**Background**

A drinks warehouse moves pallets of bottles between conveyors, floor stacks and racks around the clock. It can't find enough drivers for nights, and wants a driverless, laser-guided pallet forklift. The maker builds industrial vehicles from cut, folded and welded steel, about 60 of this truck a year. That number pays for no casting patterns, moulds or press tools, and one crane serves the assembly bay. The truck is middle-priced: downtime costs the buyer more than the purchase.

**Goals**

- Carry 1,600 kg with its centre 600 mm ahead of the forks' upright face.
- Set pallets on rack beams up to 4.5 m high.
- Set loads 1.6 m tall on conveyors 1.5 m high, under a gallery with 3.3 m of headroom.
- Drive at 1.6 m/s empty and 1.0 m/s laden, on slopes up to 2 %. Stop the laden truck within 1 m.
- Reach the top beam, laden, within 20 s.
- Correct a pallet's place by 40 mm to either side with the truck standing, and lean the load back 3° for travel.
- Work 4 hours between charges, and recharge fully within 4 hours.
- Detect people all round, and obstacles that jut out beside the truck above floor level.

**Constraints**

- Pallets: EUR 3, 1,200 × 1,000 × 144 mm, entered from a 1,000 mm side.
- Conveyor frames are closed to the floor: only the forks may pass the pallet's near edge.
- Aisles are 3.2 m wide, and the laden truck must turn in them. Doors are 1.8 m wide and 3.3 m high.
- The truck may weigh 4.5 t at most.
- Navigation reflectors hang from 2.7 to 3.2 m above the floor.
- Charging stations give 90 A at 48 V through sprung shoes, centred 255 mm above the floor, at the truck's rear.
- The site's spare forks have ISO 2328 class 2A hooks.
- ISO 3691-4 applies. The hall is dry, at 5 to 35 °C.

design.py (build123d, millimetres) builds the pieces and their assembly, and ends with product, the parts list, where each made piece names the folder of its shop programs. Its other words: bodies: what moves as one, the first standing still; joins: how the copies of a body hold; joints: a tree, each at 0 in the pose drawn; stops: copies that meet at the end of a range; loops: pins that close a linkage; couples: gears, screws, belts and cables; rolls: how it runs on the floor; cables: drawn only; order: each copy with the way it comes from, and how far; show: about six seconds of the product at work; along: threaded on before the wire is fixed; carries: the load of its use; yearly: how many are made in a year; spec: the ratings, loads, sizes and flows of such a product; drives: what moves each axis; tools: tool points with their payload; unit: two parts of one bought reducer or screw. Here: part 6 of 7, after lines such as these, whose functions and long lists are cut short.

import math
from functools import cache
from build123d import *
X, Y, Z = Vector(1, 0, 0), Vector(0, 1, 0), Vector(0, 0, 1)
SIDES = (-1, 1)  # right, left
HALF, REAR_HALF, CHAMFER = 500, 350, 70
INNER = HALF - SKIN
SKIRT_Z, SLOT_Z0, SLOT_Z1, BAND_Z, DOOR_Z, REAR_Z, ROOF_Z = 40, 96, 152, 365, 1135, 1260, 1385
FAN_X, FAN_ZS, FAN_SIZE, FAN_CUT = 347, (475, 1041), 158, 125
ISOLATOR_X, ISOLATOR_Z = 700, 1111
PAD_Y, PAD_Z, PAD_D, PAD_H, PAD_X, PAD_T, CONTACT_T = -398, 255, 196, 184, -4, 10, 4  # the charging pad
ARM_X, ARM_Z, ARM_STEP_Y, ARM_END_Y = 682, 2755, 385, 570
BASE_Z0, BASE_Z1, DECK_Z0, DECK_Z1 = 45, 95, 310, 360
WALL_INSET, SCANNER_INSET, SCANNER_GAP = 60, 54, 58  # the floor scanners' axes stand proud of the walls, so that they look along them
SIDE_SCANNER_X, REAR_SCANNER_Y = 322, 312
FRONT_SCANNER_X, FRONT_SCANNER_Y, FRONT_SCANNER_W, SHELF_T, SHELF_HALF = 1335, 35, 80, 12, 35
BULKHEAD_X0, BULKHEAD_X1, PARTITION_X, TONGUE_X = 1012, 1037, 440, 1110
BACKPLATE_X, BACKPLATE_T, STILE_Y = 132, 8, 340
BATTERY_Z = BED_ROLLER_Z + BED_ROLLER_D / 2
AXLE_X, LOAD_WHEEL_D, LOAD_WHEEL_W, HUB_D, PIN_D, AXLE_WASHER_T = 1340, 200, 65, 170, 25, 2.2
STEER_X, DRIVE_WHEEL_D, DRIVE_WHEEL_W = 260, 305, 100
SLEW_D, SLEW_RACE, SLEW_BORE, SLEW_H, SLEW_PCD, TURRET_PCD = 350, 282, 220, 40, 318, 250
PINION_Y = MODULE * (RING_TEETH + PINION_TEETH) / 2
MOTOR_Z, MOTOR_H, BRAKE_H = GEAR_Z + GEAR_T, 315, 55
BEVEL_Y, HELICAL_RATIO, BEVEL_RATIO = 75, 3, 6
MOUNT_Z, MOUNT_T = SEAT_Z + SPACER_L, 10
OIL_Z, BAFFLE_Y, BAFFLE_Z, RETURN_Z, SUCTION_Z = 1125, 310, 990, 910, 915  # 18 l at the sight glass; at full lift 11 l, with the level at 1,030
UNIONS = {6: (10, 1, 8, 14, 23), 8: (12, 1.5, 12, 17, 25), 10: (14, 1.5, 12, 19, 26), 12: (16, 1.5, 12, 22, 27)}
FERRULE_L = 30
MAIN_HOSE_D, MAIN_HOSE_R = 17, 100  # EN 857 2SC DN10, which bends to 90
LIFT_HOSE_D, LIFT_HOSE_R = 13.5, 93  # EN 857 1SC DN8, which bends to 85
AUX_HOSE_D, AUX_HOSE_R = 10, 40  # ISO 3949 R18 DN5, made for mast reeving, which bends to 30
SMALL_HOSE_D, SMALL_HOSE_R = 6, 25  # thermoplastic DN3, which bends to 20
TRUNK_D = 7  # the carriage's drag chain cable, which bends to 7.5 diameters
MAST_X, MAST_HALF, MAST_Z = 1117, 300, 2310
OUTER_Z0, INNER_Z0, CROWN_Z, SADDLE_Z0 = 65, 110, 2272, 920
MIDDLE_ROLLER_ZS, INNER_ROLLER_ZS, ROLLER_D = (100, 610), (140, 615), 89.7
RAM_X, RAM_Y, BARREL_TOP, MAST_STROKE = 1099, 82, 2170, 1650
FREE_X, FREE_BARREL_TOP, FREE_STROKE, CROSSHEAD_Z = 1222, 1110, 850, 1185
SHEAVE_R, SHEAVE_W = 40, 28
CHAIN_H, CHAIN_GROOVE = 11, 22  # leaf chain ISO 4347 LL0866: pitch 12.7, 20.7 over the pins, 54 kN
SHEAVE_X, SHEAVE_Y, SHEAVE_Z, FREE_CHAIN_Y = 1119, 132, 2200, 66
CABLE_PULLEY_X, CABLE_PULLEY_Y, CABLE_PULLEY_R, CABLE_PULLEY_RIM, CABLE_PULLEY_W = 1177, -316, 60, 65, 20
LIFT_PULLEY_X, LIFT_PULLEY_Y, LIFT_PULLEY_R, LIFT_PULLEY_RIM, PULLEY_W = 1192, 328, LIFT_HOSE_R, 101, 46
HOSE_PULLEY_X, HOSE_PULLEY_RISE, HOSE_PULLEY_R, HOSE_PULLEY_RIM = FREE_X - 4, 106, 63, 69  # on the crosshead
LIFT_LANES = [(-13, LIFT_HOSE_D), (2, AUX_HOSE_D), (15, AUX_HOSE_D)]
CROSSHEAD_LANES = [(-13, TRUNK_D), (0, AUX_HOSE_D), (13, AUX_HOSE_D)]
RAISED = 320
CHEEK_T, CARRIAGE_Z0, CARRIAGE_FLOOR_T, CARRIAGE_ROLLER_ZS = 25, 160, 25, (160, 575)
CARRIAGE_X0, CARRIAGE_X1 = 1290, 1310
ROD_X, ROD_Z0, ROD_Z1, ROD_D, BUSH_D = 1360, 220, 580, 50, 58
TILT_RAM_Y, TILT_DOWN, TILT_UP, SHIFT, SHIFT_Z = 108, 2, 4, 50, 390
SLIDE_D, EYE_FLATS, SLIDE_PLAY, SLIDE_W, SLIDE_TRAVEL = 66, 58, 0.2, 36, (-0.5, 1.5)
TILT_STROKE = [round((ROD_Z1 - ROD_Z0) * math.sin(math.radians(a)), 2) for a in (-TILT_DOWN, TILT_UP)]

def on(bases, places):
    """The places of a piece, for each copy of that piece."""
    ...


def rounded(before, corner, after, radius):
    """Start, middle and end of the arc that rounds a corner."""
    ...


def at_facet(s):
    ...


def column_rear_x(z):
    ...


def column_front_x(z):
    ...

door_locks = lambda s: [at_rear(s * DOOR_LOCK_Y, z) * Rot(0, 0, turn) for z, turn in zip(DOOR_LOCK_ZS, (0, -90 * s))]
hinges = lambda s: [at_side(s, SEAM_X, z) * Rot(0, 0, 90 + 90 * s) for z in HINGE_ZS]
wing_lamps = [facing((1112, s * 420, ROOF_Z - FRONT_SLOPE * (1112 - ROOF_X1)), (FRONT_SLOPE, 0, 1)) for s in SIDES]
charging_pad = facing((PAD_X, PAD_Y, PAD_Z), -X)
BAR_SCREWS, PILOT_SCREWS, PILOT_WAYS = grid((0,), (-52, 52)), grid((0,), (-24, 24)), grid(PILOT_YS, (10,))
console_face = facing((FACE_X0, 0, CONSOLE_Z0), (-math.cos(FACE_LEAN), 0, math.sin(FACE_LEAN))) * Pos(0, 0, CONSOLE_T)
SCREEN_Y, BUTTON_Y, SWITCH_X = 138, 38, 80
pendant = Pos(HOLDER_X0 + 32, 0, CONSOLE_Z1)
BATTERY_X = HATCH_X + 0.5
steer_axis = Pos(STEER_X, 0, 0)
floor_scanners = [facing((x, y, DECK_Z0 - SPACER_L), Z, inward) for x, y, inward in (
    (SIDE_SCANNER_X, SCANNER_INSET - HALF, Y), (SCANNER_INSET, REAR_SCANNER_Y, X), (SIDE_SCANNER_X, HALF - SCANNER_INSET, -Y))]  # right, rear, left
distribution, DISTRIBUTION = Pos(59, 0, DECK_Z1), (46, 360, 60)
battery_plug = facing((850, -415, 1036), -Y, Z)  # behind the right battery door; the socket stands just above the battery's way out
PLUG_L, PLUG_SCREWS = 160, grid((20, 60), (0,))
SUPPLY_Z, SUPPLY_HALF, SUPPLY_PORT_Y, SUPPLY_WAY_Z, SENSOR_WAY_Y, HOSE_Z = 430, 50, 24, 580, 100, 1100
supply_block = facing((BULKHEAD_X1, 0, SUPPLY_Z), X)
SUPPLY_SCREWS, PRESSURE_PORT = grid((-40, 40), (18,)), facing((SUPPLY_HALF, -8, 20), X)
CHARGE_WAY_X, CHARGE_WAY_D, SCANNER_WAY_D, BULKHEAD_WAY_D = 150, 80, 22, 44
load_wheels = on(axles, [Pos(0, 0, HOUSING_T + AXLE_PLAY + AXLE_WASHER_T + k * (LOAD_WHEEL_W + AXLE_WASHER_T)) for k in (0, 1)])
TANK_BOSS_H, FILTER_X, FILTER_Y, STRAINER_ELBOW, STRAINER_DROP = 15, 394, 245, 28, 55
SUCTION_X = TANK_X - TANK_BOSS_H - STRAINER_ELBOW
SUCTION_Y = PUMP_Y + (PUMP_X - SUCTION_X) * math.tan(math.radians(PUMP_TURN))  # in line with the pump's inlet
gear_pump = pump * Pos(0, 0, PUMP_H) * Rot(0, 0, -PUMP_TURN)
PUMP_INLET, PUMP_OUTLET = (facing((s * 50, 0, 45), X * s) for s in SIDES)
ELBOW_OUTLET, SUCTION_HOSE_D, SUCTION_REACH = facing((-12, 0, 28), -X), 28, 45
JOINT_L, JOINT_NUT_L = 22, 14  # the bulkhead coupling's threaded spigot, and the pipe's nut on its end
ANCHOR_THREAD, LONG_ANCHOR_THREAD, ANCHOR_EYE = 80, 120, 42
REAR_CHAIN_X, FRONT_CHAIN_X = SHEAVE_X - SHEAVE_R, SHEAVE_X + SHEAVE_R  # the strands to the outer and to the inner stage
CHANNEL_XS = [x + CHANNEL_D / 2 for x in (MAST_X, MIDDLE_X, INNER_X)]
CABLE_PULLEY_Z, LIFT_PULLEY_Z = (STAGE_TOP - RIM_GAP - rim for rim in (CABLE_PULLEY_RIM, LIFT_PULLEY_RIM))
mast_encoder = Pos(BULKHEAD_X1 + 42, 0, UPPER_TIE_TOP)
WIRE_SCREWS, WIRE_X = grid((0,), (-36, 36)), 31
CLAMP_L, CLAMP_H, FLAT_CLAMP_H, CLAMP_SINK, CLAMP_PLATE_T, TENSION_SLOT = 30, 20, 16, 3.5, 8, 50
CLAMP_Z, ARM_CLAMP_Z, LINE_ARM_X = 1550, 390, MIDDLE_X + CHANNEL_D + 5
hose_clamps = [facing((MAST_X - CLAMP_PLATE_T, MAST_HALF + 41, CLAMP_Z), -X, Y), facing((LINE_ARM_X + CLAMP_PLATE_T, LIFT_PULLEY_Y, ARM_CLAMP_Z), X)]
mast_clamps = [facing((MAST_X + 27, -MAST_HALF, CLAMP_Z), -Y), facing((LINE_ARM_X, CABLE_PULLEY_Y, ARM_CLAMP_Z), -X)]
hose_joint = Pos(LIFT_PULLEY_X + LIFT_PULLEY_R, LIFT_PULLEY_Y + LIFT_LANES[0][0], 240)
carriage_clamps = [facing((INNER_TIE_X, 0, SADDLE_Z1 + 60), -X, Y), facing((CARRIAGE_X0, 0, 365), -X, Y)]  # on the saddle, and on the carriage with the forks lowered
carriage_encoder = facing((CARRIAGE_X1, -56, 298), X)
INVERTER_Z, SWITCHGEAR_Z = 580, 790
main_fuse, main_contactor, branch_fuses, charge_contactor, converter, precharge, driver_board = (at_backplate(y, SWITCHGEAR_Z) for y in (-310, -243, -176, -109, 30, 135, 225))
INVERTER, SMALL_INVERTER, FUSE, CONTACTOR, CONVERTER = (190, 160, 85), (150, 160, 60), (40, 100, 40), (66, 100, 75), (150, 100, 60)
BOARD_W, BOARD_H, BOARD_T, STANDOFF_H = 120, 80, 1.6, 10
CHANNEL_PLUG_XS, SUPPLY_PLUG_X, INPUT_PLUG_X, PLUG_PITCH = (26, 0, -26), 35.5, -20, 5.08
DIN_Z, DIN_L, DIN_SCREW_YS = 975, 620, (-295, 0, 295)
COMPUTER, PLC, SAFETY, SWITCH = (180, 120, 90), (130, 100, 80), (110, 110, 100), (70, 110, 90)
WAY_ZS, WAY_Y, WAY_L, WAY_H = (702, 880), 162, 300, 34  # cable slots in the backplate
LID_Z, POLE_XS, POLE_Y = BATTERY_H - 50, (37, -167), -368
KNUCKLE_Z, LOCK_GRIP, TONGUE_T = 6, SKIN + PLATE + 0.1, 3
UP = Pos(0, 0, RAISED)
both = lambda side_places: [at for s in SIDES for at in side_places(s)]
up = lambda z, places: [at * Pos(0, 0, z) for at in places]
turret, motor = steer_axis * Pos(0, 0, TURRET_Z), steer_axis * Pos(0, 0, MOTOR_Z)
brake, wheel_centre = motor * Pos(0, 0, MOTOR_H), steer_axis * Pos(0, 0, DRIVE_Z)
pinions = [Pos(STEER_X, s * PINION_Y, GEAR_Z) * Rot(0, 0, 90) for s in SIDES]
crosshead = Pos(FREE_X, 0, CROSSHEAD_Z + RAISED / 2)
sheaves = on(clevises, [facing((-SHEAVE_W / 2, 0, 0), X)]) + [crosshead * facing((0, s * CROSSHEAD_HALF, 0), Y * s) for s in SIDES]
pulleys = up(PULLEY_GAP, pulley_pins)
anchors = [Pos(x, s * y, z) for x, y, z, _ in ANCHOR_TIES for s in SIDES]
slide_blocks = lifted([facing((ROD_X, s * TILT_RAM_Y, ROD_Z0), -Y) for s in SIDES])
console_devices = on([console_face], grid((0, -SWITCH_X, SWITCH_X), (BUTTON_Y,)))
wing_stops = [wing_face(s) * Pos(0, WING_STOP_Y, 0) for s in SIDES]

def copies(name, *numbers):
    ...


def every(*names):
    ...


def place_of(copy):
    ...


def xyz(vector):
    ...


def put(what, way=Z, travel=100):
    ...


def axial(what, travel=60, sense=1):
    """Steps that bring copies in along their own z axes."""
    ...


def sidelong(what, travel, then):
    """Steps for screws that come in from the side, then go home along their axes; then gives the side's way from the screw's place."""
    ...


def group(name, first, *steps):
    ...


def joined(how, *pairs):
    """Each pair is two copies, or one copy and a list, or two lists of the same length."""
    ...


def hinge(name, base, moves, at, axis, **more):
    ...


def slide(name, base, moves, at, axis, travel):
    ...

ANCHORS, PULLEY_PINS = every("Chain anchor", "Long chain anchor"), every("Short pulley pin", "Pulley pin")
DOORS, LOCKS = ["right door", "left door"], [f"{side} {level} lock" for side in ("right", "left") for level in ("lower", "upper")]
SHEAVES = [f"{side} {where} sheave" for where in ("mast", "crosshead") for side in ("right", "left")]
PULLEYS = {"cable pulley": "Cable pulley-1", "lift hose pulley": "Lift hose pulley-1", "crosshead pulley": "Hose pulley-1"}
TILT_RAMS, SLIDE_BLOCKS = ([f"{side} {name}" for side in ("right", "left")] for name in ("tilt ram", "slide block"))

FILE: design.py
joints = [
    hinge("steering", "chassis", "drive unit", turret * Pos(0, 0, SLEW_H / 2), Z, range=[-90, 90]),
    hinge("traction", "drive unit", "drive wheel", wheel_centre, Y),
    hinge("layshaft", "drive unit", "layshaft", steer_axis * Pos(0, BEVEL_Y, 280), Z),
    hinge("traction rotor", "drive unit", "traction rotor", motor, Z),
    hinge("steering pinion", "chassis", "steering pinion", pinions[0], Z),
    hinge("encoder pinion", "chassis", "encoder pinion", pinions[1], Z),
    *[hinge(f"load wheel {k}", "chassis", f"load wheel {k}", at * Pos(0, 0, LOAD_WHEEL_W / 2), Y) for k, at in enumerate(load_wheels, 1)],
    slide("mast lift", "chassis", "middle stage", (RAM_X, 0, BARREL_TOP), Z, [0, MAST_STROKE]),
    slide("inner stage", "middle stage", "inner stage", (CHANNEL_XS[1], 0, INNER_ROLLER_ZS[1]), Z, [0, MAST_STROKE]),
    slide("free lift", "inner stage", "crosshead", (FREE_X, 0, FREE_BARREL_TOP), Z, [-RAISED / 2, FREE_STROKE - RAISED / 2]),
    slide("carriage", "inner stage", "carriage", (CHANNEL_XS[2], 0, CARRIAGE_ROLLER_ZS[1] + RAISED), Z, [-RAISED, 2 * FREE_STROKE - RAISED]),
    *[hinge(name, base, name, at * Pos(0, 0, SHEAVE_W / 2), Y) for name, base, at in zip(SHEAVES, ["middle stage"] * 2 + ["crosshead"] * 2, sheaves)],
    *[hinge(name, base, name, at * Pos(0, 0, CABLE_PULLEY_W / 2), Y) for name, base, at in zip(PULLEYS, ["middle stage"] * 2 + ["crosshead"], pulleys)],
    hinge("tilt", "carriage", "tilt frame", UP * Pos(ROD_X, 0, ROD_Z1), -Y, range=[-TILT_DOWN, TILT_UP]),
    *[slide(name, "carriage", name, (CARRIAGE_X0, s * TILT_RAM_Y, ROD_Z0 + RAISED), X, TILT_STROKE) for s, name in zip(SIDES, TILT_RAMS)],
    *[slide(name, ram, name, at.position, Z, list(SLIDE_TRAVEL)) for name, ram, at in zip(SLIDE_BLOCKS, TILT_RAMS, slide_blocks)],
    slide("side shift", "tilt frame", "fork frame", (ROD_X, 0, ROD_Z1 + RAISED), Y, [-SHIFT, SHIFT]),
    *[hinge(name, "chassis", name, hinges(s)[0] * Pos(0, 0, KNUCKLE_Z), Z * -s, range=[0, 160], holds_by="hand", after={lock: 90 for lock in LOCKS[1 + s:3 + s]})
        for s, name in zip(SIDES, DOORS)],
    *[hinge(name, DOORS[k // 2], name, at, X * way, range=[0, 90], holds_by=[f"Door lock insert-{k + 1}", f"Door lock-{k + 1}"])
      for k, (name, at, way) in enumerate(zip(LOCKS, both(door_locks), (-1, 1, 1, -1)))],
]

# Screws are of grade 10.9 or better. Those without a locking nut go in with medium thread locker, and so do the bed rollers and the tip sensors.
joins = [
    # MIG fillet welds; the roller stubs are plug-welded, and the battery guides are welded outboard of the slewing bearing's seat.
    # Before a weldment is coated, its seams and its open cut edges are dressed with a flap disc, the edges by 0.2 to 0.5.
    *joined("weld", ("Base plate-1", every("Rear wall", "Corner wall", "Short wall", "Side wall", "Bulkhead", "Scanner shelf", "Rear counterweight")),
            ("Deck-1", every("Rear wall", "Corner wall", "Short wall", "Side wall", "Bulkhead", "Partition", "Door post", "Stile", "Lock keeper", "Battery guide")),
            ("Bulkhead-1", every("Wing plate", "Housing plate", "Roof beam", "Front jamb", "Plug bracket")), ("Partition-1", every("Roof beam", "Rear jamb")),
            ("Top plate-1", every("Roof beam")), ("Cabinet rail-1", every("Door post", "Stile")),
            ("Tank wrapper-1", every("Tank back", "Tank side", "Tank baffle", "Tank boss", "Large tank boss")), ("Tank back-1", "Tank side-1"),
            *((tie, every("Right outer upright", "Left outer upright")) for tie in every("Lower tie", "Upper tie")),
            (every("Top spacer"), every("Right outer upright", "Left outer upright")), (every("Top spacer"), every("Top bracket")),
            ("Left outer upright-1", "Hose bracket-1"), ("Mast top plate-1", every("Cylinder collar")),
            *((tie, every("Right middle upright", "Left middle upright")) for tie in every("Middle tie", "Crown")),
            (every("Crown gusset"), every("Right middle upright", "Left middle upright")), ("Crown-1", every("Crown gusset")),
            (every("Cable arm", "Hose arm"), every("Right inner upright", "Left inner upright")), ("Left inner upright-1", "Joint lug-1"),
            ("Saddle-1", "Saddle plate-1"), ("Crosshead-1", "Crosshead bracket-1"),
            *((tie, every("Right inner upright", "Left inner upright")) for tie in every("Inner foot", "Saddle", "Inner top tie")),
            *((web, copies("Roller stub", 2 * k + 1, 2 * k + 2))
              for k, web in enumerate(every("Right middle upright", "Left middle upright", "Right inner upright", "Left inner upright", "Carriage cheek"))),
            ("Carriage floor-1", every("Carriage cheek", "Carriage wall")), ("Carriage wall-1", every("Carriage cheek")),
            *((bar, every("Frame rib", "Fork plate")) for bar in every("Frame bar")), ("Right pulley bracket-1", "Pulley guard-1"),
            ("Console cowl-1", every("Hood", "Holder cheek")), ("Pendant holder-1", every("Holder cheek")),
                ("Lower column-1", every("Column foot", "Upper column", "Column front")),
            ("Upper column-1", every("Column front", "Head floor")), (every("Arm tube"), copies("Arm flange", 1, 2)), (every("Arm tube"), every("Arm extension")),
            (every("Arm extension"), copies("Arm flange", 3, 4))),
    *joined("glue", (every("Wheel hub", "Drive wheel"), every("Load tyre", "Drive tyre"))),
    *joined("glue", ("Backplate-1", every("Backplate trim")), ("Partition-1", "Partition trim-1")),
    *joined("press", (sorted(every("Wheel hub") * 2), every("Wheel bearing outer")), ("Slewing inner-1", every("Turret dowel")), (every("Roller stub"), every("Side pad")),
            (every("Carriage cheek") + sorted(every("Frame rib") * 2), every("Rod bush")), ("Bulkhead-1", every("Bulkhead grommet")),
                ("Deck-1", every("Deck grommet", "Scanner lead grommet"))),
    # The knob is sold with the isolator, and a screw in its middle holds it on the square
    *joined("press", ("Isolator-1", "Isolator knob-1")),
    *joined("crimp", (every("Upper column") * 10 + every("Lower column") * 2, every("Rivet nut"))),
    *joined("snap", (every("Rear hatch") + sorted(every("Side hatch") * 2) + every("Right door", "Left door") + sorted(every("Battery door") * 2),
        every("Recessed pull")),
            (sorted(every("Side panel") * 2), every("Filter fan"))),
    *joined("clamp", ("DIN rail-1", every("Computer", "PLC", "Safety controller", "Network switch", "Rail end clamp"))),
    *joined("rests", ("Battery-1", every("Bed roller")), ("Bottle load-1", "Pallet-1")),
]


def roller_steps(*numbers):
    return [step for name in ("Roller stub", "Mast roller", "Pad shim", "Side pad") for step in axial(copies(name, *numbers))]


def anchor_steps(*numbers):
    """The lock nut is run on first; the second nut follows from below."""
    return [step for k in numbers for step in (group(f"anchor {k}", ANCHORS[k - 1], put(f"Anchor lock nut-{k}", -Z, 100)), put(f"@anchor {k}", Z, 100),
        put(f"Anchor nut-{k}", -Z, 30))]


def pulley_group(k):
    return group(f"pulley {k}", PULLEY_PINS[k - 1], *axial([list(PULLEYS.values())[k - 1]], 60, -1))


def pulley_steps(k, way):
    return [put(f"@pulley {k}", way, 150), *axial([f"Pulley screw-{k}", f"Pulley nut-{k}"])]


def tensioner_steps(clamp, *numbers):
    return [*axial([clamp], 30), *[step for name in ("Tensioner screw", "Tensioner washer", "Tensioner nut") for step in axial(copies(name, *numbers), 150)]]


def door_steps(k, door):
    """The door is hung with its hinges and locks."""
    pair, four = (2 * k - 1, 2 * k), range(4 * k - 3, 4 * k + 1)
    return [group(f"fitted {door}", door, *axial([f"Recessed pull-{5 + k}"]), *axial(copies("Door lock", *pair) + copies("Door lock insert", *pair)),
        *axial(copies("Door lock nut", *pair)),
                  *axial(copies("Hinge post leaf", *pair) + copies("Hinge door leaf", *pair)), *axial(copies("Hinge door screw", *four)),
                      *axial(copies("Hinge nut", *four))),
            put(f"@fitted {door}", (-1, 0.4 * (2 * k - 3), 0), 300)]


def cover_steps(cover, fittings, way, travel=100):
    """A cover with what is snapped into it."""
    return [group(f"fitted {cover}", cover, *axial(fittings)), put(f"@fitted {cover}", way, travel)]


off_arm = lambda p: (8 * (p.X - ARM_X), 0, 8 * (p.Z - ARM_Z))
order = [
    # The chassis is welded; a crane sets the rear counterweights on the base before the deck goes on, and the others before the roof beams
    {"put": ["Base plate-1"]}, put("Scanner shelf-1", X),
    *[put(copy, Z, 300) for copy in every("Rear counterweight", "Rear wall", "Corner wall", "Short wall", "Side wall", "Bulkhead")],
    put("Deck-1", -X, 1100), put(every("Partition", "Door post", "Stile", "Lock keeper", "Battery guide"), Z, 1000), put("Cabinet rail-1", Z, 300),
    put(every("Wing plate", "Housing plate"), X, 200), *[put(copy, Z, 1300) for copy in every("Counterweight")], *axial(every("Counterweight bolt"), 1300),
    put(every("Roof beam"), Z, 200), put("Top plate-1"),
    put("Plug bracket-1", -Y, 150), *[put([f"Rear jamb-{k}", f"Front jamb-{k}"], Y * s) for k, s in enumerate(SIDES, 1)],
    *axial(every("Bulkhead grommet", "Deck grommet", "Scanner lead grommet", "Partition trim")),
    # Load wheels
    *[step for k in (1, 2, 3, 4) for step in (
        group(f"load wheel {k}", f"Wheel hub-{k}", *axial([f"Load tyre-{k}"], 80),
            *axial([f"Wheel bearing outer-{2 * k - 1}", f"Wheel bearing inner-{2 * k - 1}"], 30, -1),
              *axial([f"Bearing spacer-{k}"]), *axial([f"Wheel bearing outer-{2 * k}", f"Wheel bearing inner-{2 * k}"], 30, -1)), put(f"@load wheel {k}", X, 250))],
    put(every("Axle washer"), X, 200), *axial(every("Axle pin"), 200, -1), put(every("Axle keeper"), -Z, 20), *axial(every("Axle keeper screw")),
    # Drive and steering
    group("slewing bearing", every("Slewing outer", "Slewing inner"), put(every("Turret dowel"))), put("@slewing bearing", Z, 1100), *axial(every("Slewing screw")),
    group("drive wheel", "Drive wheel-1", put("Drive tyre-1", Y, 120)),
    group("wheel gearbox", every("Gearbox case", "Gearbox input", "Gearbox layshaft", "Gearbox output"), put("@drive wheel", -Y, 220), *axial(every("Wheel bolt"))),
    put("@wheel gearbox", -Z, 420), put("Ring gear-1", Z, 1000), put(every("Traction stator", "Traction rotor"), Z, 1050),
        *axial(every("Turret screw"), 110),
    put(every("Brake body", "Brake disc")), *axial(every("Brake screw"), 80), put("Motor encoder-1"), *axial(every("Motor encoder screw")),
    put(every("Steering pillar")),
    *[step for k, unit in enumerate(("Steering motor", "Steering encoder"), 1) for step in (
        group(unit, every(unit, f"{unit} shaft"), put(f"Steering mount-{k}", -Z), put(copies("Steering unit screw", *range(4 * k - 3, 4 * k + 1)), Z, 320),
              put(f"Pinion key-{k}", Y, 80), *[put(f"{name}-{k}", -Z, 40) for name in ("Steering pinion", "Pinion washer", "Pinion screw")]), put(f"@{unit}", Z, 1000))],
    put(every("Steering mount washer")), *axial(every("Steering mount screw"), 130),
    *[put(what, way, 150) for k, way in enumerate((-Y, -X, Y), 1) for what in (copies("Spacer", 2 * k - 1, 2 * k), f"Floor scanner-{k}")],
    *axial(every("Floor scanner screw"), 150),
    # Hydraulic supply
    put("Pump motor-1", Z, 1000), *axial(every("Pump motor screw")), put("Gear pump-1"), *axial(every("Gear pump screw")),
    *axial(every("Suction union", "Pump elbow"), 20),
    {"put": ["Valve block-1"], "path": [[-5, 0, 0], [0, 0, 800]]}, *axial(every("Valve block screw"), 90), *axial(copies("Main hose end", 1, 2, 3) + copies("Auxiliary hose end", 1, 2), 20),
    put("Brake resistor-1", -Y, 200), *axial(every("Brake resistor screw")),
    group("tank shell", "Tank wrapper-1", put("Tank baffle-1", Y, 200), *axial(every("Tank boss", "Large tank boss"))),
    group("oil tank", "Tank back-1", put("@tank shell", -X, 300), put("Tank side-1", -Y), *axial(every("Return filter"), 320), *axial(["Sight glass-1", "Oil coupling-1", "Main hose end-5"])),
    put("@oil tank", Z, 600), *axial(every("Tank screw"), 450), *axial(every("Suction strainer"), 160),
    group("supply block", "Supply block-1", *axial(["Main hose end-4", "Lift hose end-1", *copies("Lift pipe union", 1, 2)])),
    put("@supply block", X), *axial(every("Supply block screw")), *axial(every("Pressure sensor")),
    # The mast's stages and the carriage
    group("top plate", "Mast top plate-1", put(every("Cylinder collar"), X)),
    group("middle stage", "Middle tie-1", put(every("Right middle upright", "Left middle upright"), X), put([*copies("Middle tie", 2, 3), "Crown-1"], -X),
          put(every("Crown gusset"), -X), *roller_steps(1, 2, 3, 4)),
    group("inner stage", "Inner foot-1", put(every("Right inner upright", "Left inner upright")), put(every("Saddle", "Inner top tie"), -X, 150),
          put("Cable arm-1", -Y), put(every("Hose arm", "Joint lug"), Y), put("Saddle plate-1"), *roller_steps(5, 6, 7, 8), *tensioner_steps("Carriage clamp-1", 5, 6), *anchor_steps(1, 2, 7, 8),
          {"put": every("Free-lift barrel", "Free-lift ram"), "path": [[0, 0, 20], [300, 0, 0]]}, *axial(["Cylinder screw-3"], 70), *axial(every("Free-lift union"), 20),
          {"put": ["Saddle collar-1"], "path": [[0, 0, 350], [300, 0, 0]]}, *axial(every("Saddle collar screw")),
          *tensioner_steps("Mast clamp-2", 3, 4), put("Hose joint-1", Z, 40), put("Bulkhead nut-1", -Z, 40), put("Pipe nut-1", -Z, 40), *axial(["Hose clamp-2"]), *axial(copies("Clamp screw", 3, 4))),
    group("fork frame", "Fork plate-1", put(every("Frame bar"), -X), put(every("Frame rib"), -X), *axial(copies("Rod bush", 3, 4, 5, 6)), put("Pallet sensor-1", X),
          *axial(every("Pallet sensor screw")), *axial(copies("Grease nipple", 3, 4, 5, 6))),
    group("shift arm", "Tilt arm-1", put(every("Shift barrel", "Shift rod"), Y), put("Inclinometer-1", Y), *axial(every("Shift cylinder screw", "Inclinometer screw")),
          *axial(copies("Shift hose end", 3, 4))),
    *[group(f"tilt cylinder {k}", [f"Tilt barrel-{k}", f"Tilt ram-{k}"], put(f"Slide block-{k}", Y), *axial([f"Long grease nipple-{k}", *copies("Tilt pipe union", 2 * k + 3, 2 * k + 4)]))
      for k in (1, 2)],
    group("carriage valve", "Carriage valve-1", *axial(copies("Tilt pipe union", 1, 2, 3, 4) + copies("Auxiliary hose end", 3, 4) + copies("Shift hose end", 1, 2))),
    group("carriage", "Carriage floor-1", put("Carriage wall-1"), put("Carriage cheek-1", -Y), put("Carriage cheek-2", Y), *roller_steps(9, 10, 11, 12),
          *axial(copies("Rod bush", 1, 2)), *axial(copies("Grease nipple", 1, 2)),
          *anchor_steps(3, 4), *axial(["Carriage clamp-2"]), *axial(copies("Clamp screw", 5, 6)),
          *[put(f"@tilt cylinder {k}", X, 200) for k in (1, 2)], *axial(every("Tilt cylinder screw")),
          put(["Carriage node-1", "Wire encoder-2"], X), put("@carriage valve", X),
              *axial([*every("Carriage valve screw", "Carriage node screw"), *copies("Wire encoder screw", 3, 4)]),
          put("@shift arm", X, 120), put("Tilt arm-2", X, 120), put(every("Tilt shim")), put("@fork frame", X, 150), put(every("Guide rod"), -Y, 660),
          *axial(every("Rod cross screw"), 100), *axial(every("Shift rod screw"))),
    *[pulley_group(k) for k in (1, 2, 3)],
    group("crosshead", "Crosshead-1", put("Crosshead bracket-1"), *pulley_steps(3, -Y), put("Crosshead shaft-1", Y, 200),
          *[step for k in (3, 4) for step in axial([f"Sheave hub-{k}", f"Sheave-{k}"])], *axial(every("Sheave washer")), *axial(every("Sheave screw"))),
    *[group(f"clevis {k}", f"Sheave clevis-{k}", put([f"Sheave hub-{k}", f"Sheave-{k}"], -Z), put(f"Sheave pin-{k}", Y),
            *axial(copies("Sheave pin circlip", 2 * k - 1, 2 * k), 20)) for k in (1, 2)],
    group("right pulley bracket", "Right pulley bracket-1", put("Pulley guard-1", -Y), *pulley_steps(1, Y)),
    group("left pulley bracket", "Left pulley bracket-1", *pulley_steps(2, -Y)),
    group("nested stages", "@middle stage", put("@inner stage", Z, 2300), put("@clevis 1", -X), put("@clevis 2", -X), *axial(every("Clevis screw"))),
    group("mast", "Lower tie-1", put(every("Right outer upright", "Left outer upright"), X), put(every("Upper tie", "Top spacer", "Hose bracket"), -X), put(every("Top bracket"), -X),
          *anchor_steps(5, 6), put("Wire encoder-1"), *axial(copies("Wire encoder screw", 1, 2)),
          *[{"put": [f"Lift barrel-{k}", f"Lift rod-{k}"], "path": [[0, 0, 20], [300, 0, 0]]} for k in (1, 2)], *axial(copies("Cylinder screw", 1, 2), 70),
          *axial(copies("Lift pipe union", 3, 4), 20), put("@top plate", Z, 200), *axial(every("Top plate washer")), *axial(every("Top plate bolt")),
          *axial(["Mast clamp-1"]), *axial(copies("Clamp screw", 1, 2)), *tensioner_steps("Hose clamp-1", 1, 2),
          put("@nested stages", Z, 2300), *axial(every("Lift rod screw"), 70), put("@carriage", Z, 2000), {"put": ["@crosshead"], "path": [[0, 0, 40], [300, 0, 0]]},
          put("Carriage stop-1"), *axial(every("Carriage stop screw"), 70),
          put("@right pulley bracket", Z, 250), put("@left pulley bracket", Z, 250), *axial(every("Pulley bracket screw"))),
    {"put": ["@mast"], "path": [[0, 0, 60], [500, 0, 0]]}, put(every("Foot shim"), X),
    *axial(every("Foot washer"), 200), *axial(every("Foot bolt"), 200),
    *[{"put": [copy], "path": [[-250, 0, 0], [0, 0, -400], [0, -1000, 0]]} for copy in every("Mast washer", "Mast bolt")],
    put("Front scanner-1", X, 200), *axial(every("Front scanner screw"), 30),
    # Battery and electrical cabinet
    *axial(every("Bed roller"), 30), {"put": ["Distribution block-1"], "path": [[0, 0, 70], [-150, 0, 0]]}, *axial(every("Distribution screw")),
    put("Battery-1", -Y, 950), put("Battery stop-1", -Y, 150), put("Battery stop-2", Y, 150), *axial(every("Battery stop screw"), 80), put("Battery plug-1", -Y, 150),
        *axial(every("Battery plug screw"), 150),
    group("backplate", "Backplate-1", *axial(every("Backplate trim")), put(every("Power inverter", "Steering inverter", "Main fuse", "Branch fuses", "Contactor",
                                                                            "Charge contactor", "Converter", "Precharge unit", "DIN rail", "Board standoff"), -X),
          *axial(every("Unit screw", "DIN rail screw")), put("Valve driver board-1", -X), *axial(every("Board screw")),
          *[put(copy, Y, 700) for k, unit in enumerate(every("Computer", "PLC", "Safety controller", "Network switch"), 1)
            for copy in (f"Rail end clamp-{2 * k - 1}", unit, f"Rail end clamp-{2 * k}")]),
    put("@backplate", -X, 200), *axial(every("Backplate screw")),
    # Covers
    put("Corner skirt-1", (-1, -1, 0)), put("Corner skirt-2", (-1, 1, 0)), put("Rear skirt-1", -X), put("Side skirt-1", -Y), put("Side skirt-2", Y),
        *axial(every("Skirt screw")),
    *[step for k, s in enumerate(SIDES, 1) for step in (
        group(f"wing cover {k}", f"Wing cover-{k}", *axial([f"Stop button collar-{k + 1}"]), *axial([f"Stop button-{k + 1}"]), *axial([f"Panel nut-{k + 3}"])),
            {"put": [f"@wing cover {k}"], "path": [[45, 0, 0], [0, 250 * s, 0]]})],
    *axial(every("Wing cover screw")), put(every("Wheel cover"), (1, 0, 1), 200), *axial(every("Wheel cover screw")),
    group("charging corner", "Right corner cover-1", put("Charging boss-1", -X), *axial(every("Charging boss screw"), 20), put("Charging plate-1", -X),
        *axial(every("Charging plate screw", "Charging plate bolt")),
          *axial(every("Charging plate nut"), 120),
          put(every("Charging bar", "Pilot bar"), -X), *axial(every("Contact bar screw"))),
    put("@charging corner", (-1, -1, 0)), put("Left corner cover-1", (-1, 1, 0)), *axial(every("Corner cover screw")),
    *cover_steps("Rear hatch-1", copies("Recessed pull", 1), -X), *cover_steps("Side hatch-1", copies("Recessed pull", 2, 3), -Y),
        *cover_steps("Side hatch-2", copies("Recessed pull", 4, 5), Y),
    group("right side", "Side panel-1", put(copies("Filter fan", 1, 2), -Y), put(["Isolator-1", "Junction box-1"], Y), put("Panel nut-10", -Y),
        put("Isolator knob-1", -Y),
          put([*copies("Junction box screw", 1, 2, 3, 4), "Clip screw-3"], -Y), put("Clip nut-3", Y)),
    group("left side", "Side panel-2", put(copies("Filter fan", 3, 4), Y), put("Junction box-2", -Y), put([*copies("Junction box screw", 5, 6, 7, 8), "Clip screw-4"], Y),
          put("Clip nut-4", -Y)),
    put("@right side", -Y, 150), put("@left side", Y, 150), *axial(every("Side panel screw")),
    *cover_steps("Battery door-1", copies("Recessed pull", 8, 9), -Y), *cover_steps("Battery door-2", copies("Recessed pull", 10, 11), Y),
        *axial(every("Battery door screw")),
    *door_steps(1, "Right door-1"), *door_steps(2, "Left door-1"), *axial(every("Hinge post screw", "Cover lock")),
    *[step for k in (1, 2, 3, 4) for name, back_off in (("tongue", 4), ("screw", 8.5))
        for step in sidelong([f"Door lock {name}-{k}"], back_off * (-1 if name == "tongue" else 1), lambda p: (0, 0, 1100))],
    group("roof", "Roof-1", *axial(every("Signal lamp")), *axial(copies("Panel nut", 6, 7))), put("@roof", (-0.3, 0, 1), 200), *axial(every("Eye bolt")),
    group("console", "Console-1", *axial(every("Touch panel"), 60, -1), *axial(every("Touch panel screw")), *axial(["Stop button collar-1", *every("Switch plate")]),
          *axial(["Stop button-1", *every("Selector switch")]), *axial(copies("Panel nut", 1, 2, 3))),
    group("hood", "Hood-1", put("Console cowl-1"), put(every("Holder cheek")), put("Pendant holder-1"), put("Pendant-1", -X, 150), *axial(every("Pendant screw"), 20),
          *axial(every("Cradle screw", "Bow handle", "Sounder") + copies("Clip screw", 1, 2)), *axial(copies("Clip nut", 1, 2), 20),
          *axial([*every("Bow handle screw"), *copies("Panel nut", 8, 9)], 40), put("@console", -X, 200), *axial(every("Console screw"), 20)),
    put("@hood", Z, 300), *axial(every("Hood screw")),
    # Sensor column
    *[step for k, (s, hood) in enumerate(zip(SIDES, every("Right sensor hood", "Left sensor hood")), 1) for step in (
        group(f"sensor hood {k}", hood, *axial(copies("Sensor hood screw", 2 * k - 1, 2 * k)), *axial(copies("Sensor hood nut", 2 * k - 1, 2 * k), 20),
              put(f"Arm beacon-{k}"), *axial(copies("Arm beacon screw", 2 * k - 1, 2 * k), 20), put(f"Arm scanner-{k}", Y * s, 250)),
        group(f"arm {k}", f"Arm flange-{k}", put(f"Arm tube-{k}", Y * s), put(f"Arm extension-{k}", Y * s), put(f"Arm flange-{k + 2}", Y * s),
            put(f"@sensor hood {k}", Y * s),
              *sidelong(copies("Arm scanner screw", *range(4 * k - 3, 4 * k + 1)), 30, off_arm)))],
    group("column", "Column foot-1", put("Lower column-1"), put("Upper column-1"), put("Column front-1", X, 200), put("Head floor-1"), *axial(every("Rivet nut"), 20),
        put("Dome camera-1", -Z), *axial(every("Dome camera screw")),
          put("Navigation scanner-1"), *axial(every("Navigation scanner screw")), put("Head cap-1", Z, 150), *axial(every("Head cap screw")),
          *axial(every("Spot lamp", "Radio")), *axial(every("Spot lamp screw", "Radio screw"), 40), put("@arm 1", -Y), put("@arm 2", Y),
              *sidelong(every("Arm screw"), 30, off_arm)),
    put("@column"), *axial(every("Column screw")),
    # Forks and load
    *[step for k, s in enumerate(SIDES, 1) for step in (group(f"fork {k}", f"Fork-{k}", put(f"Fork tip sensor-{k}", X)), put(f"@fork {k}", Y * s, 400))],
    *axial(every("Fork lock screw", "Fork end stop"), 40), put("Pallet-1", X, 1250), put("Bottle load-1"),
]

POWER, MINUS, SIGNAL, NETWORK, HOSE, PIPE, STEEL = "#b3261e rubber", "black rubber", "#55565a plastic", "#3f8f4f plastic", "black rubber", "zinc steel", "blackened steel"
UNION_SIZES = {"Main hose end": 12, "Lift pipe union": 12, "Lift hose end": 10, "Free-lift union": 10, "Auxiliary hose end": 8, "Shift hose end": 6, "Tilt pipe union": 6}


def lead(d, finish, *way, count=1, step=(0, 0, 0), bend=None):
    """Cables side by side along a line of corners, which are rounded; a body's name, or a pulley's radius, holds for the corners after it."""
    body, pulley_r, corners = "chassis", 0, []
    for item in way:
        if isinstance(item, str):
            body = item
        elif isinstance(item, int):
            pulley_r = item
        else:
            corners.append((body, item.position if isinstance(item, Location) else Vector(item), pulley_r))
    out = []
    for k in range(count):
        points = [p + Vector(step) * k for _, p, _ in corners]
        for end, neighbour in ((0, 1), (-1, -2)):  # the ends stay on their terminals' faces
            along = (corners[end][1] - corners[neighbour][1]).normalized()
            points[end] -= along * (along.dot(Vector(step)) * k)
        through = [(corners[0][0], points[0], points[1] - points[0])]
        for (name, _, radius), before, corner, after in zip(corners[1:], points, points[1:], points[2:]):
            if (corner - before).get_angle(after - corner) < 0.01:
                through.append((name, corner, after - corner))
                continue
            start, middle, end = rounded(before, corner, after, radius or bend or 3.2 * d)
            through += [(name, start, corner - before)] * ((start - through[-1][1]).length > 0.5) + [(name, end, after - corner)]
        through.append((corners[-1][0], points[-1], points[-1] - points[-2]))
        out.append({"d": d, "finish": finish, "through": [[name, xyz(p), xyz(heading.normalized())] for name, p, heading in through]})
    return out


def back(place, *depths):
    """Points behind a fitting, along its axis."""
    return [place * Pos(0, 0, -depth) for depth in depths]


def to_junction_box(s, device, depth):
    start, corner = back(device, depth, depth + 18)
    return start, corner, (corner.position.X, s * (INNER - 42), corner.position.Z)


def beside_shelf():
    """The front scanner's lead runs along the shelf's right edge, below its top, where the inner stage can't reach it when the chains stretch,
    and rises in the lower tie's notch."""
    plug_x, plug_z, notch_x = FRONT_SCANNER_X + 25, BASE_Z0 + SHELF_T + 4, TONGUE_X + 9
    y, z = -SHELF_HALF - 3.5, BASE_Z0 + SHELF_T / 2
    return [(plug_x, FRONT_SCANNER_Y - FRONT_SCANNER_W / 2, plug_z), (plug_x, y, plug_z), (plug_x - 30, y, z),
            (notch_x, y, z), (notch_x, y, 80), (notch_x, 0, 120), (notch_x, 0, 170)]


def out_of(copy, straight):
    """Where a pipe or hose leaves its union, and a corner so far beyond."""
    reach = UNIONS[UNION_SIZES[copy.rpartition("-")[0]]][4] + FERRULE_L * ("hose" in copy)
    return [at.position for at in back(place_of(copy), -reach, -reach - straight)]


def past(clamp, lane, way, straight):
    """Corners so far before and after a clamp, for a line that passes it upward, or with way -1 downward."""
    spot = (clamp * Pos(lane, 0, (FLAT_CLAMP_H if clamp.position.Y == 0 else CLAMP_H) / 2)).position
    return [spot + Z * (s * way * (CLAMP_L / 2 + straight)) for s in SIDES]


def over_pulley(x, y, z, r):
    """Up the rear side and down the front."""
    return [(x - r, y, z - 30), r, (x - r, y, z + r), (x + r, y, z + r), 0, (x + r, y, z - 30)]


def over_mast(lane):
    """A hose from the outer stage's clamp over the middle stage's pulley, and down through the inner stage's clamp."""
    return [*past(hose_clamps[0], lane, 1, 25), "middle stage", *over_pulley(LIFT_PULLEY_X, LIFT_PULLEY_Y + lane, LIFT_PULLEY_Z, LIFT_PULLEY_R),
            "inner stage", past(hose_clamps[1], lane, -1, 25)[0]]


def over_crosshead(lane, x, y):
    """Up behind the free-lift cylinder, through the saddle's clamp, over the crosshead's pulley, and through the carriage's clamp and window; at x, y it turns up again."""
    low = 298 + RAISED
    return [(RISER_X, lane, 300), (RISER_X, lane, SADDLE_Z0 - 130), (HOSE_PULLEY_X - HOSE_PULLEY_R, lane, SADDLE_Z0 - 30),
            past(carriage_clamps[0], lane, 1, 25)[1], "crosshead", *over_pulley(HOSE_PULLEY_X, lane, crosshead.position.Z + HOSE_PULLEY_RISE, HOSE_PULLEY_R),
            "carriage", past(UP * carriage_clamps[1], lane, -1, 25)[0], (CARRIAGE_X0 - FLAT_CLAMP_H / 2, lane, low), (x, y, low)]

def auxiliary_hose(k):
    """From the valve block over the battery, up beside the mast and over it, and along the inner stage's foot to the crosshead and the carriage's valve."""
    (start, _), (end, _) = out_of(f"Auxiliary hose end-{k + 1}", 0), out_of(f"Auxiliary hose end-{k + 3}", 0)
    lane, low, side, slot = LIFT_LANES[k + 1][0], HOSE_Z - 25, 12 * k, MAST_HALF + 9 + 12 * k
    front, inner_lane = LIFT_PULLEY_X + LIFT_PULLEY_R, CROSSHEAD_LANES[k + 1][0]
    return lead(AUX_HOSE_D, HOSE, start, (start.X, start.Y, low), (700 - side, start.Y, low), (700 - side, slot, low), (900, slot, HOSE_Z), (1078, slot, HOSE_Z),
                (1078, slot, 1370), (1078, hose_clamps[0].position.Y + lane, 1440), *over_mast(lane), (front, LIFT_PULLEY_Y + lane, ARM_CLAMP_Z - 60),
                (1260 - 14 * k, 317, 250), (1260 - 14 * k, 317, FOOT_Z), (1309 - side, 268 - 9 * k, FOOT_Z), (1309 - side, 90 + side, FOOT_Z),
                (RISER_X - side, 90 + side, FOOT_Z), (RISER_X - side, inner_lane, FOOT_Z), *over_crosshead(inner_lane, end.X, end.Y), end, bend=AUX_HOSE_R)


def tilt_pipe(k):
    """From a barrel's port under the carriage wall's wing, and up to the valve; the right cylinder's two cross over."""
    (start, _), (end, _) = out_of(f"Tilt pipe union-{k + 5}", 0), out_of(f"Tilt pipe union-{k + 1}", 0)
    rod_side = k % 2
    low, high, y = 318 - 15 * rod_side + RAISED, 368 - 13 * rod_side + RAISED, -120 + 22 * rod_side
    across = [(end.X, y, low), (end.X, y, high), (end.X, end.Y, high)] if k < 2 else [(end.X, end.Y, low)]
    return lead(6, PIPE, "carriage", start, (start.X, start.Y, low), *across, end, bend=18)


def over_motor(turn, r, z, top):
    """A slack loop down the steering axis, to a terminal that turns with the drive unit."""
    spot = lambda radius, height: (steer_axis * Rot(0, 0, turn) * Pos(radius, 0, height)).position
    return [spot(26, top), spot(26, LOOP_Z - 70), "drive unit", spot(r, z + 90), spot(r, z)]


def up_column(y, z, x=890, rise=0):
    """From the cabinet over the battery, and up the column as far as z."""
    return [(x, y, TRUNK_Z + rise), (x, y, ROOF_Z + 40), (x - 890 + (column_rear_x(z) + column_front_x(z)) / 2, y, z)]


RISER_X, FOOT_Z, NODE_LEAD_Z, LOOP_Z, TRUNK_Z = FREE_X - 45, INNER_Z0 + 5.5, 470 + RAISED, 1040, 1165
MOTOR_TOP, PRECHARGE_Y = MOTOR_Z + MOTOR_H, precharge.position.Y
SLOT_LOW, SLOT_HIGH = WAY_ZS
INVERTER_FOOT, INVERTER_TOP = (INVERTER_Z + s * INVERTER[1] / 2 for s in SIDES)
SWITCHGEAR_FOOT, SWITCHGEAR_TOP = (SWITCHGEAR_Z + s * CONTACTOR[1] / 2 for s in SIDES)
top_of = lambda size: DIN_Z + size[1] / 2
foot_of = lambda size: DIN_Z - size[1] / 2
TERMINAL_X, TERMINAL_LOW, TERMINAL_HIGH = BACKPLATE_X - STANDOFF_H - BOARD_T - 4, SWITCHGEAR_Z - BOARD_H / 2 + 3, SWITCHGEAR_Z + BOARD_H / 2 - 3
terminal_y = lambda x: driver_board.position.Y - x
battery_poles = [Vector(BATTERY_X + x, POLE_Y, BATTERY_Z + LID_Z + 24) for x in POLE_XS]
BUS_TOP, SUPPLY_X = DECK_Z1 + DISTRIBUTION[2], BULKHEAD_X1 + 20
MAIN_Y, BRANCH_Y, CHARGE_Y = (at.position.Y for at in (main_contactor, branch_fuses, charge_contactor))
CARRIAGE_WIRE_Y, FRAME_LEAD_X = -28, 1394
chain_ends = up(ANCHOR_THREAD + ANCHOR_EYE, anchors[:4]) + up(LONG_ANCHOR_THREAD + ANCHOR_EYE, anchors[4:])
pump_elbow, joint_at = gear_pump * PUMP_OUTLET * ELBOW_OUTLET, hose_joint.position

# Supply rails
#   48 V (51.2 nominal), battery 280 Ah with a 300 A fuse in its case; 250 A, to which the inverters hold their sum: plug, isolator, 250 A fuse, main contactor and
#     distribution block; 35 mm2 leads, 12 across. From the block, each inverter has its own pair of leads and its own fuse: traction 200 A, pump 200 A, steering 40 A.
#   48 V precharge, 2.3 A: from ahead of the main contactor through a 5 A fuse, a relay and 22 ohms to the distribution block. The main contactor closes only when the
#     inverters report their links within 5 V of the battery, after about 2 s; if its mirror contact shows a weld, the battery switches off.
#   48 V charge, 90 A, 16 mm2: charging bars, two-pole charge contactor, 100 A fuse. The bars are dead until the pilot bars tell the PLC that the station has docked;
#     if the mirror contact shows a welded contactor, the battery switches off.
#   24 V, 16 A, from the converter behind its 15 A fuse: computer, PLC, safety controller, switch and valve driver board.
# Drivers and inputs; but for the traction and pump motors' phases and the brake resistor's two leads, each of their cables has two cores or more, and so carries both leads
#   Traction motor, 250 A peak, its encoder's second output and the brake resistor: traction inverter. Pump motor, 300 A peak: pump inverter.
#   Steering motor, 40 A peak, and its own encoder: steering inverter.
#   Valve driver board: lift, lowering and auxiliary valves, 1 A each. The safety controller switches its supply.
#   Safety controller in: three stop buttons, six scanners, motor and steering encoders, the pressure sensor, the main contactor's mirror contact,
#     and both wire encoders (the carriage's over the bus).
#   Safety controller out: precharge relay, main contactor, safe torque off, valves, and the brake, 1.7 A. Two relay contacts open the brake's own coil circuit,
#     with only a varistor across the coil.
#   PLC: CANopen to the inverters, the battery's management and the carriage node; selector switches, pendant, charge contactor, fans, lamps and sounders.
#   Carriage node: tilt and side shift valves, carriage wire encoder, inclinometer, stroke sensor, pallet sensor and both fork tip sensors.
#   PoE switch: computer; navigation scanner, dome camera, radio and touch panel, which draw their 29 W from it.
# The four fans blow inward. Their air leaves through the partition and the battery doors' slots. The battery is sealed: it gives off no gas and needs no water.
# Cables end in keyed plugs or lugs, which are brazed to the contact bars, and are tied to the frame every 200. None of these is drawn
cables = [
    # Leaf chains and draw wires
    *[chain for k, s in enumerate(SIDES) for chain in (
        *lead(CHAIN_H, STEEL, chain_ends[4 + k], "middle stage", *[(x, s * SHEAVE_Y, SHEAVE_Z + SHEAVE_R) for x in (REAR_CHAIN_X, FRONT_CHAIN_X)],
              "inner stage", chain_ends[k], bend=SHEAVE_R),
        *lead(CHAIN_H, STEEL, "inner stage", chain_ends[6 + k], "crosshead", *[crosshead * Pos(x, s * FREE_CHAIN_Y, SHEAVE_R) for x in (-SHEAVE_R, SHEAVE_R)],
              "carriage", chain_ends[2 + k], bend=SHEAVE_R))],
    *lead(1, "steel", mast_encoder * Pos(WIRE_X, 0, 58), "middle stage", (mast_encoder.position.X + WIRE_X, 0, CROWN_Z)),
    *lead(1, "steel", "carriage", (CARRIAGE_X1 + 8, CARRIAGE_WIRE_Y, carriage_encoder.position.Z - 27 + RAISED), "inner stage", (CARRIAGE_X1 + 8, CARRIAGE_WIRE_Y, INNER_Z0)),
    # A formed hose from the strainer to the pump; hoses from the pump to the valve block, and from there to the filter and to the mast's supply block
    *lead(SUCTION_HOSE_D, HOSE, (SUCTION_X, SUCTION_Y, SUCTION_Z - STRAINER_DROP), (SUCTION_X, SUCTION_Y, pump_elbow.position.Z), gear_pump * PUMP_INLET * Pos(0, 0, SUCTION_REACH), bend=75),
    *lead(MAIN_HOSE_D, HOSE, *up(UNIONS[12][4] + FERRULE_L, back(pump_elbow, 0, -40)), *out_of("Main hose end-1", 50)[::-1], bend=MAIN_HOSE_R),
    *[hose for (start, _), (end, _) in [(out_of("Main hose end-3", 0), out_of("Main hose end-5", 0))]
      for hose in lead(MAIN_HOSE_D, HOSE, start, (start.X, start.Y, end.Z), end, bend=MAIN_HOSE_R)],
    *[hose for start, _ in [out_of("Main hose end-2", 0)] for hose in lead(
        MAIN_HOSE_D, HOSE, start, (start.X, start.Y, HOSE_Z), (600, start.Y, HOSE_Z), (850, -SUPPLY_PORT_Y, HOSE_Z), (1108, -SUPPLY_PORT_Y, HOSE_Z), (1108, -SUPPLY_PORT_Y, 900),
        *out_of("Main hose end-4", 120)[::-1], bend=MAIN_HOSE_R)],
    *[pipe for k in (1, 2) for pipe in lead(12, PIPE, *out_of(f"Lift pipe union-{k}", 40), *out_of(f"Lift pipe union-{k + 2}", 40)[::-1], bend=36)],
    # To the free-lift cylinder, with a bore of 8 throughout: hose over the mast, and pipe
    *lead(LIFT_HOSE_D, HOSE, *out_of("Lift hose end-1", 230), (SUPPLY_X - 3, joint_at.Y, 820), (RAM_X, joint_at.Y, 1050), (RAM_X, joint_at.Y, 1390), *over_mast(LIFT_LANES[0][0]),
          joint_at + Z * (UNIONS[10][4] + FERRULE_L), bend=LIFT_HOSE_R),
    *[pipe for start, corner in [out_of("Free-lift union-1", 42)] for pipe in lead(
        10, PIPE, "inner stage", start, corner, (1312, corner.Y, start.Z), (joint_at.X, joint_at.Y, start.Z), joint_at - Z * (JOINT_L + JOINT_NUT_L / 2), bend=30)],
    # To the carriage's valve and back, and on to its cylinders
    *auxiliary_hose(0), *auxiliary_hose(1), *[pipe for k in range(4) for pipe in tilt_pipe(k)],
    *[hose for k in (1, 2) for (start, corner), (end, _) in [(out_of(f"Shift hose end-{k}", 15), out_of(f"Shift hose end-{k + 2}", 0))]
      for hose in lead(SMALL_HOSE_D, HOSE, "carriage", start, corner, "tilt frame", (end.X, end.Y, start.Z + 14), end, bend=SMALL_HOSE_R)],
    # 48 V
    *[wire for finish, pole, y, low in zip((POWER, MINUS), battery_poles, (17, -17), (880, 850)) for wire in lead(
        12, finish, pole, (pole.X, pole.Y, 1075), (pole.X, -446, 1075), (pole.X, -446, low),
            *[battery_plug * Pos(x, y, 23) for x in (low - battery_plug.position.Z, -PLUG_L / 2)])],
    *lead(12, POWER, *[battery_plug * Pos(x, 17, 23) for x in (PLUG_L / 2, 160)], (ISOLATOR_X + 15, -460, 1196), (ISOLATOR_X + 15, -460, ISOLATOR_Z + 36)),
    *lead(12, POWER, (ISOLATOR_X - 38, -460, ISOLATOR_Z), (600, -460, ISOLATOR_Z), (520, -410, ISOLATOR_Z), (330, -410, ISOLATOR_Z), (215, -296, 1000),
        (215, -296, SLOT_HIGH), (45, -296, SLOT_HIGH), (45, -296, 795), (92, -296, 795)),
    *[link for d, y in ((12, MAIN_Y - 47), (8, BRANCH_Y - 34), (8, CHARGE_Y - 47)) for link in lead(d, POWER, (112, y, 815), (112, y + 14, 815))],
    *lead(12, POWER, (64, MAIN_Y, SWITCHGEAR_FOOT), (64, MAIN_Y, 715), (39, MAIN_Y, 675), (39, MAIN_Y, 470), (44, -160, 470), (44, -160, BUS_TOP)),
    *lead(12, MINUS, *[battery_plug * Pos(x, -17, 23) for x in (PLUG_L / 2, 190)], (760, -385, 1226), (640, -385, 1160), (375, -385, 1160), (375, -368, 950),
        (375, -310, 850), (375, -310, 395), (59, -310, 395), (59, -DISTRIBUTION[1] / 2, 395)),
    *[feed for d, x, y in ((12, 68, -138), (8, 77, 0), (12, 68, 138)) for finish, s in zip((POWER, MINUS), SIDES)
      for feed in lead(d, finish, (x, y + 9 * s, BUS_TOP), (x, y + 9 * s, INVERTER_FOOT))],
    *[phase for k, turn in enumerate((210, 180, 150)) for phase in lead(
        12, MINUS, (88, -170 + 20 * k, INVERTER_TOP), (88, -170 + 20 * k, SLOT_LOW), (198 - 14 * k, -170 + 20 * k, SLOT_LOW),
            (198 - 14 * k, -170 + 20 * k, LOOP_Z + 24 * k),
        *over_motor(turn, 90, MOTOR_TOP + 20, LOOP_Z + 24 * k))],
    *lead(12, MINUS, (88, 258, INVERTER_TOP), (88, 258, SLOT_LOW), (172, 258, SLOT_LOW), (172, 322, 605), (215, 322, 605), count=3, step=(0, 20, 0)),
    *lead(9, MINUS, (100, -60, INVERTER_FOOT), (100, -60, 452), (100, -276, 452), (165, -276, 452), (165, -276, 640), (STEER_X, -276, 640),
        (STEER_X, -PINION_Y - 46, 640)),
    *lead(5, SIGNAL, (88, -48, INVERTER_FOOT), (88, -48, 440), (88, -262, 440), (155, -262, 440), (155, -262, 732), (STEER_X, -262, 732), (STEER_X, -PINION_Y - 30, 732)),
    *lead(5, SIGNAL, (105, -200, INVERTER_TOP), (105, -200, SLOT_LOW), (160, -200, SLOT_LOW), (160, -200, LOOP_Z - 20), (273, -200, LOOP_Z - 20),
          *over_motor(300, 18, MOTOR_TOP + BRAKE_H + 40, LOOP_Z - 20)),
    *lead(5, MINUS, (105, -290, INVERTER_TOP), (105, -290, SLOT_LOW), (330, -290, SLOT_LOW), (330, -380, SLOT_LOW), (PARTITION_X - 30, -380, SLOT_LOW), count=2,
        step=(10, 12, 10)),
    *[wire for finish, s in ((POWER, 1), (MINUS, -1)) for wire in lead(
        8, finish, charging_pad * Pos(s * 28, 0, 10), (25, PAD_Y - s * 28, PAD_Z), (70, PAD_Y - s * 8 - 2, PAD_Z), (CHARGE_WAY_X, PAD_Y - s * 8 - 2, PAD_Z),
        (CHARGE_WAY_X, PAD_Y - s * 8 - 2, 415 + 15 * s), (114, -350, 472 + 6 * s), (114, -98 - 10 * s, 472 + 6 * s), (114, -98 - 10 * s, SWITCHGEAR_FOOT))],
    *lead(8, MINUS, (70, -98, SWITCHGEAR_FOOT), (70, -98, BUS_TOP)),
    *lead(5, SIGNAL, (790, -380, BATTERY_Z + LID_Z), (790, -380, 1030), (790, -423, 1030), (790, -423, 930), *[battery_plug * Pos(x, 0, 8) for x in (-106, -PLUG_L / 2)]),
    *lead(5, SIGNAL, *[battery_plug * Pos(x, 0, 8) for x in (PLUG_L / 2, 114)], (850, -80, 1150), (106, -80, 1150), (106, -80, top_of(PLC))),
    *[wire for k, (at, x, y) in enumerate(zip(on([charging_pad * Pos(0, 0, 10)], PILOT_WAYS), (25, 74), (-378, -412))) for wire in lead(
        3, SIGNAL, at, (x, at.position.Y, PAD_Z + 10), (max(x, 40), y, PAD_Z + 10), (128, y, PAD_Z + 10), (128, y, 385), (92 + 8 * k, -385, 450), (112 + 8 * k, -372, 540),
            (112 + 8 * k, -372, 908),
        (112 + 8 * k, -50, 908), (112 + 8 * k, -50, foot_of(PLC)))],
    *lead(4, POWER, (116, BRANCH_Y, SWITCHGEAR_TOP), (116, BRANCH_Y, 858), (116, -25, 858), (116, -25, SWITCHGEAR_TOP)),
    *lead(4, MINUS, (76, 95, SWITCHGEAR_FOOT), (76, 95, BUS_TOP)),
    *lead(4, POWER, (108, BRANCH_Y, SWITCHGEAR_TOP), (108, BRANCH_Y, 856), (108, PRECHARGE_Y - 10, 856), (108, PRECHARGE_Y - 10, SWITCHGEAR_TOP)),
    *lead(4, POWER, (112, PRECHARGE_Y, SWITCHGEAR_FOOT), (112, PRECHARGE_Y, 705), (76, 106, 680), (76, 106, BUS_TOP)),
    *lead(4, SIGNAL, (97, PRECHARGE_Y + 10, foot_of(SAFETY)), (97, PRECHARGE_Y + 10, SWITCHGEAR_TOP)),
    # 24 V and signals in the cabinet
    *[link for finish, x in ((POWER, 80), (MINUS, 90)) for y, size in ((0, PLC), (85, SAFETY))
        for link in lead(4, finish, (x, y, SWITCHGEAR_TOP), (x, y, foot_of(size)))],
    *[link for y0, y1 in ((-100, -85), (45, 60), (170, 190)) for finish, z in ((POWER, 990), (MINUS, 980), (NETWORK, 960))
        for link in lead(4, finish, (80, y0, z), (80, y1, z))],
    *lead(5, SIGNAL, (82, -68, foot_of(PLC)), (82, -68, INVERTER_TOP)), *lead(5, SIGNAL, (82, 135, foot_of(SAFETY)), (82, 135, INVERTER_TOP)),
    *[link for y0, y1 in ((-120, -75), (75, 120)) for link in lead(5, SIGNAL, (100, y0, 540), (100, y1, 540))],
    *lead(4, SIGNAL, (66, 70, foot_of(SAFETY)), (66, 70, 862), (66, MAIN_Y, 862), (66, MAIN_Y, SWITCHGEAR_TOP)),
    *lead(4, SIGNAL, (100, -78, foot_of(PLC)), (100, -78, 870), (100, CHARGE_Y, 870), (100, CHARGE_Y, SWITCHGEAR_TOP)),
    *lead(3, POWER, (TERMINAL_X - 8, 160, foot_of(SAFETY)), (TERMINAL_X - 8, 160, 855), (TERMINAL_X, terminal_y(SUPPLY_PLUG_X + PLUG_PITCH / 2), 855),
        (TERMINAL_X, terminal_y(SUPPLY_PLUG_X + PLUG_PITCH / 2), TERMINAL_HIGH)),
    *lead(3, MINUS, (TERMINAL_X, 95, SWITCHGEAR_TOP), (TERMINAL_X, 95, 862), (TERMINAL_X, terminal_y(SUPPLY_PLUG_X - PLUG_PITCH / 2), 862),
        (TERMINAL_X, terminal_y(SUPPLY_PLUG_X - PLUG_PITCH / 2), TERMINAL_HIGH)),
    *lead(5, SIGNAL, (TERMINAL_X + 8, 30, foot_of(PLC)), (TERMINAL_X + 8, 30, 905), (TERMINAL_X + 8, 200, 905), (TERMINAL_X, terminal_y(INPUT_PLUG_X), 905),
        (TERMINAL_X, terminal_y(INPUT_PLUG_X), TERMINAL_HIGH)),
    *[coil for k, y in enumerate(map(terminal_y, CHANNEL_PLUG_XS)) for coil in lead(
        5, SIGNAL, (TERMINAL_X, y, TERMINAL_LOW), (TERMINAL_X, y, SLOT_LOW + 11), (200, y, SLOT_LOW + 11), (400, 100, 807 - 11 * k), (400, -50, 807 - 11 * k),
        (364, -140 + 10 * k, 807 - 11 * k), (364, -140 + 10 * k, 735 - 45 * k), (364, -184, 735 - 45 * k))],
    *lead(5, SIGNAL, (105, 102, foot_of(SAFETY)), (105, 102, SLOT_HIGH), (165, 102, SLOT_HIGH), (165, 102, LOOP_Z), *over_motor(90, 55, MOTOR_TOP + BRAKE_H, LOOP_Z)),
    *lead(6, SIGNAL, (105, 115, foot_of(SAFETY)), (105, 115, SLOT_HIGH), (200, 115, SLOT_HIGH), (200, 115, LOOP_Z + 16),
        *over_motor(30, 18, MOTOR_TOP + BRAKE_H + 40, LOOP_Z + 16)),
    *lead(6, SIGNAL, (105, 128, foot_of(SAFETY)), (105, 128, SLOT_HIGH), (175, 128, SLOT_HIGH), (175, 150, 610), (STEER_X, PINION_Y, 610),
        (STEER_X, PINION_Y, MOUNT_Z + MOUNT_T + 90)),
    *[wire for s, scanner, y in zip(SIDES, floor_scanners[::2], (100, 135)) for wire in lead(
        6, SIGNAL, scanner * Pos(-15, 0, 0), scanner * Pos(-15, 0, 155), (95, s * (HALF - SCANNER_INSET + 15), 385), (55, s * 365, 480), (55, s * 365, 898), (55, y, 898),
        (55, y, foot_of(SAFETY)))],
    *lead(6, SIGNAL, floor_scanners[1] * Pos(-15, 0, 0), (SCANNER_INSET - 15, REAR_SCANNER_Y, 898), (SCANNER_INSET - 15, 150, 898), (SCANNER_INSET - 15, 150, foot_of(SAFETY))),
    *[wire for way, y, start in ((0, SENSOR_WAY_Y - 8, [*beside_shelf(), (1090, 0, 300), (1090, 0, SUPPLY_WAY_Z)]),
                                 (SENSOR_WAY_Y, SENSOR_WAY_Y, [*back(supply_block * PRESSURE_PORT, -60, -90), (1062, 140, 490), (1062, SENSOR_WAY_Y, 530),
                                                               (1062, SENSOR_WAY_Y, SUPPLY_WAY_Z)]))
      for wire in lead(6, SIGNAL, *start, (975, way, SUPPLY_WAY_Z), (975, y, 1120), (114, y, 1120), (114, y, top_of(SAFETY)))],
    *[wire for s in SIDES for wire in (
        *lead(4, SIGNAL, (FAN_X - 62.3, s * 462, FAN_ZS[1] + 10), (125, s * 462, FAN_ZS[1] + 10), (125, s * 25 - 20, FAN_ZS[1] + 10), (125, s * 25 - 20, top_of(PLC))),
        *lead(4, SIGNAL, (FAN_X, s * 462, FAN_ZS[1] - 62.3), (FAN_X, s * 462, FAN_ZS[0] + 62.3)),
        *lead(4, SIGNAL, *back(at_facet(s), 38, 54), (95, s * 330, 1118), (95, s * 25 - 20, 1118), (95, s * 25 - 20, top_of(PLC))),
        *lead(4, SIGNAL, *back(console_devices[1 + (s < 0)], 37, 58), (80, s * 30 - 20, 1080), (80, s * 30 - 20, top_of(PLC))))],
    # Console
    *lead(6, SIGNAL, *back(console_devices[0], 37, 66), (62, 66, 1075), (62, 66, top_of(SAFETY))),
    *lead(6, NETWORK, *back(console_face * Pos(-100, SCREEN_Y, 0), 42, 70), (118, 100, 1205), (118, 200, 1140), (118, 200, top_of(SWITCH))),
    *lead(5, SIGNAL, pendant * Pos(22, 0, 0), pendant * Pos(22, 0, -17), (138, 0, 1352), (138, -70, 1230), (100, -70, 1190), (100, -70, top_of(PLC))),
    # Wings, mast and carriage
    *[wire for s, y, start in ((-1, -120, [(88, 160, top_of(SAFETY)), (88, 160, 1135)]), (1, 115, [(88, 115, top_of(SAFETY))])) for wire in (
        *lead(8, SIGNAL, *start, (88, y, 1135), (960, y, 1135), (960, s * 420, 1135), (1088, s * 420, 1135),
              (1088, s * 420, 1200), (1088, s * (INNER - 42), 1200)),
        *lead(4, SIGNAL, *to_junction_box(s, wing_stops[s > 0], 37)), *lead(4, SIGNAL, *to_junction_box(s, wing_lamps[s > 0], 38)))],
    *lead(6, SIGNAL, (104, 100, top_of(SAFETY)), (104, 100, 1146), (900, 100, 1146), (900, 310, 1146), (1062, 310, 1146), (1062, 310, 1315), (1062, 27, 1315)),
    *lead(TRUNK_D, SIGNAL, (90, -58, top_of(PLC)), (90, -58, HOSE_Z + 5), (170, -58, HOSE_Z + 5), (330, -310, HOSE_Z + 5), (RAM_X, -310, HOSE_Z + 5), (RAM_X, -310, 1380),
          *past(mast_clamps[0], 0, 1, 25), "middle stage", *over_pulley(CABLE_PULLEY_X, CABLE_PULLEY_Y, CABLE_PULLEY_Z, CABLE_PULLEY_R),
          "inner stage", *past(mast_clamps[1], 0, -1, 25), (1262, CABLE_PULLEY_Y, FOOT_Z), (1300, -265, FOOT_Z), (1300, -95, FOOT_Z), (RISER_X, -95, FOOT_Z),
          (RISER_X, CROSSHEAD_LANES[0][0], FOOT_Z), *over_crosshead(CROSSHEAD_LANES[0][0], 1334, 18), (1334, 18, NODE_LEAD_Z), (1334, -32, NODE_LEAD_Z)),
    *lead(5, SIGNAL, "carriage", (1325, -32, 505 + RAISED), (1325, 28, 505 + RAISED)),
    *lead(5, SIGNAL, "carriage", (1315, -37, 455 + RAISED), (1315, -37, 325 + RAISED)),
    *lead(5, SIGNAL, "carriage", (1340, -76, NODE_LEAD_Z), "tilt frame", (1372, -76, NODE_LEAD_Z), (1372, -76, SHIFT_Z + 26.4 + RAISED)),
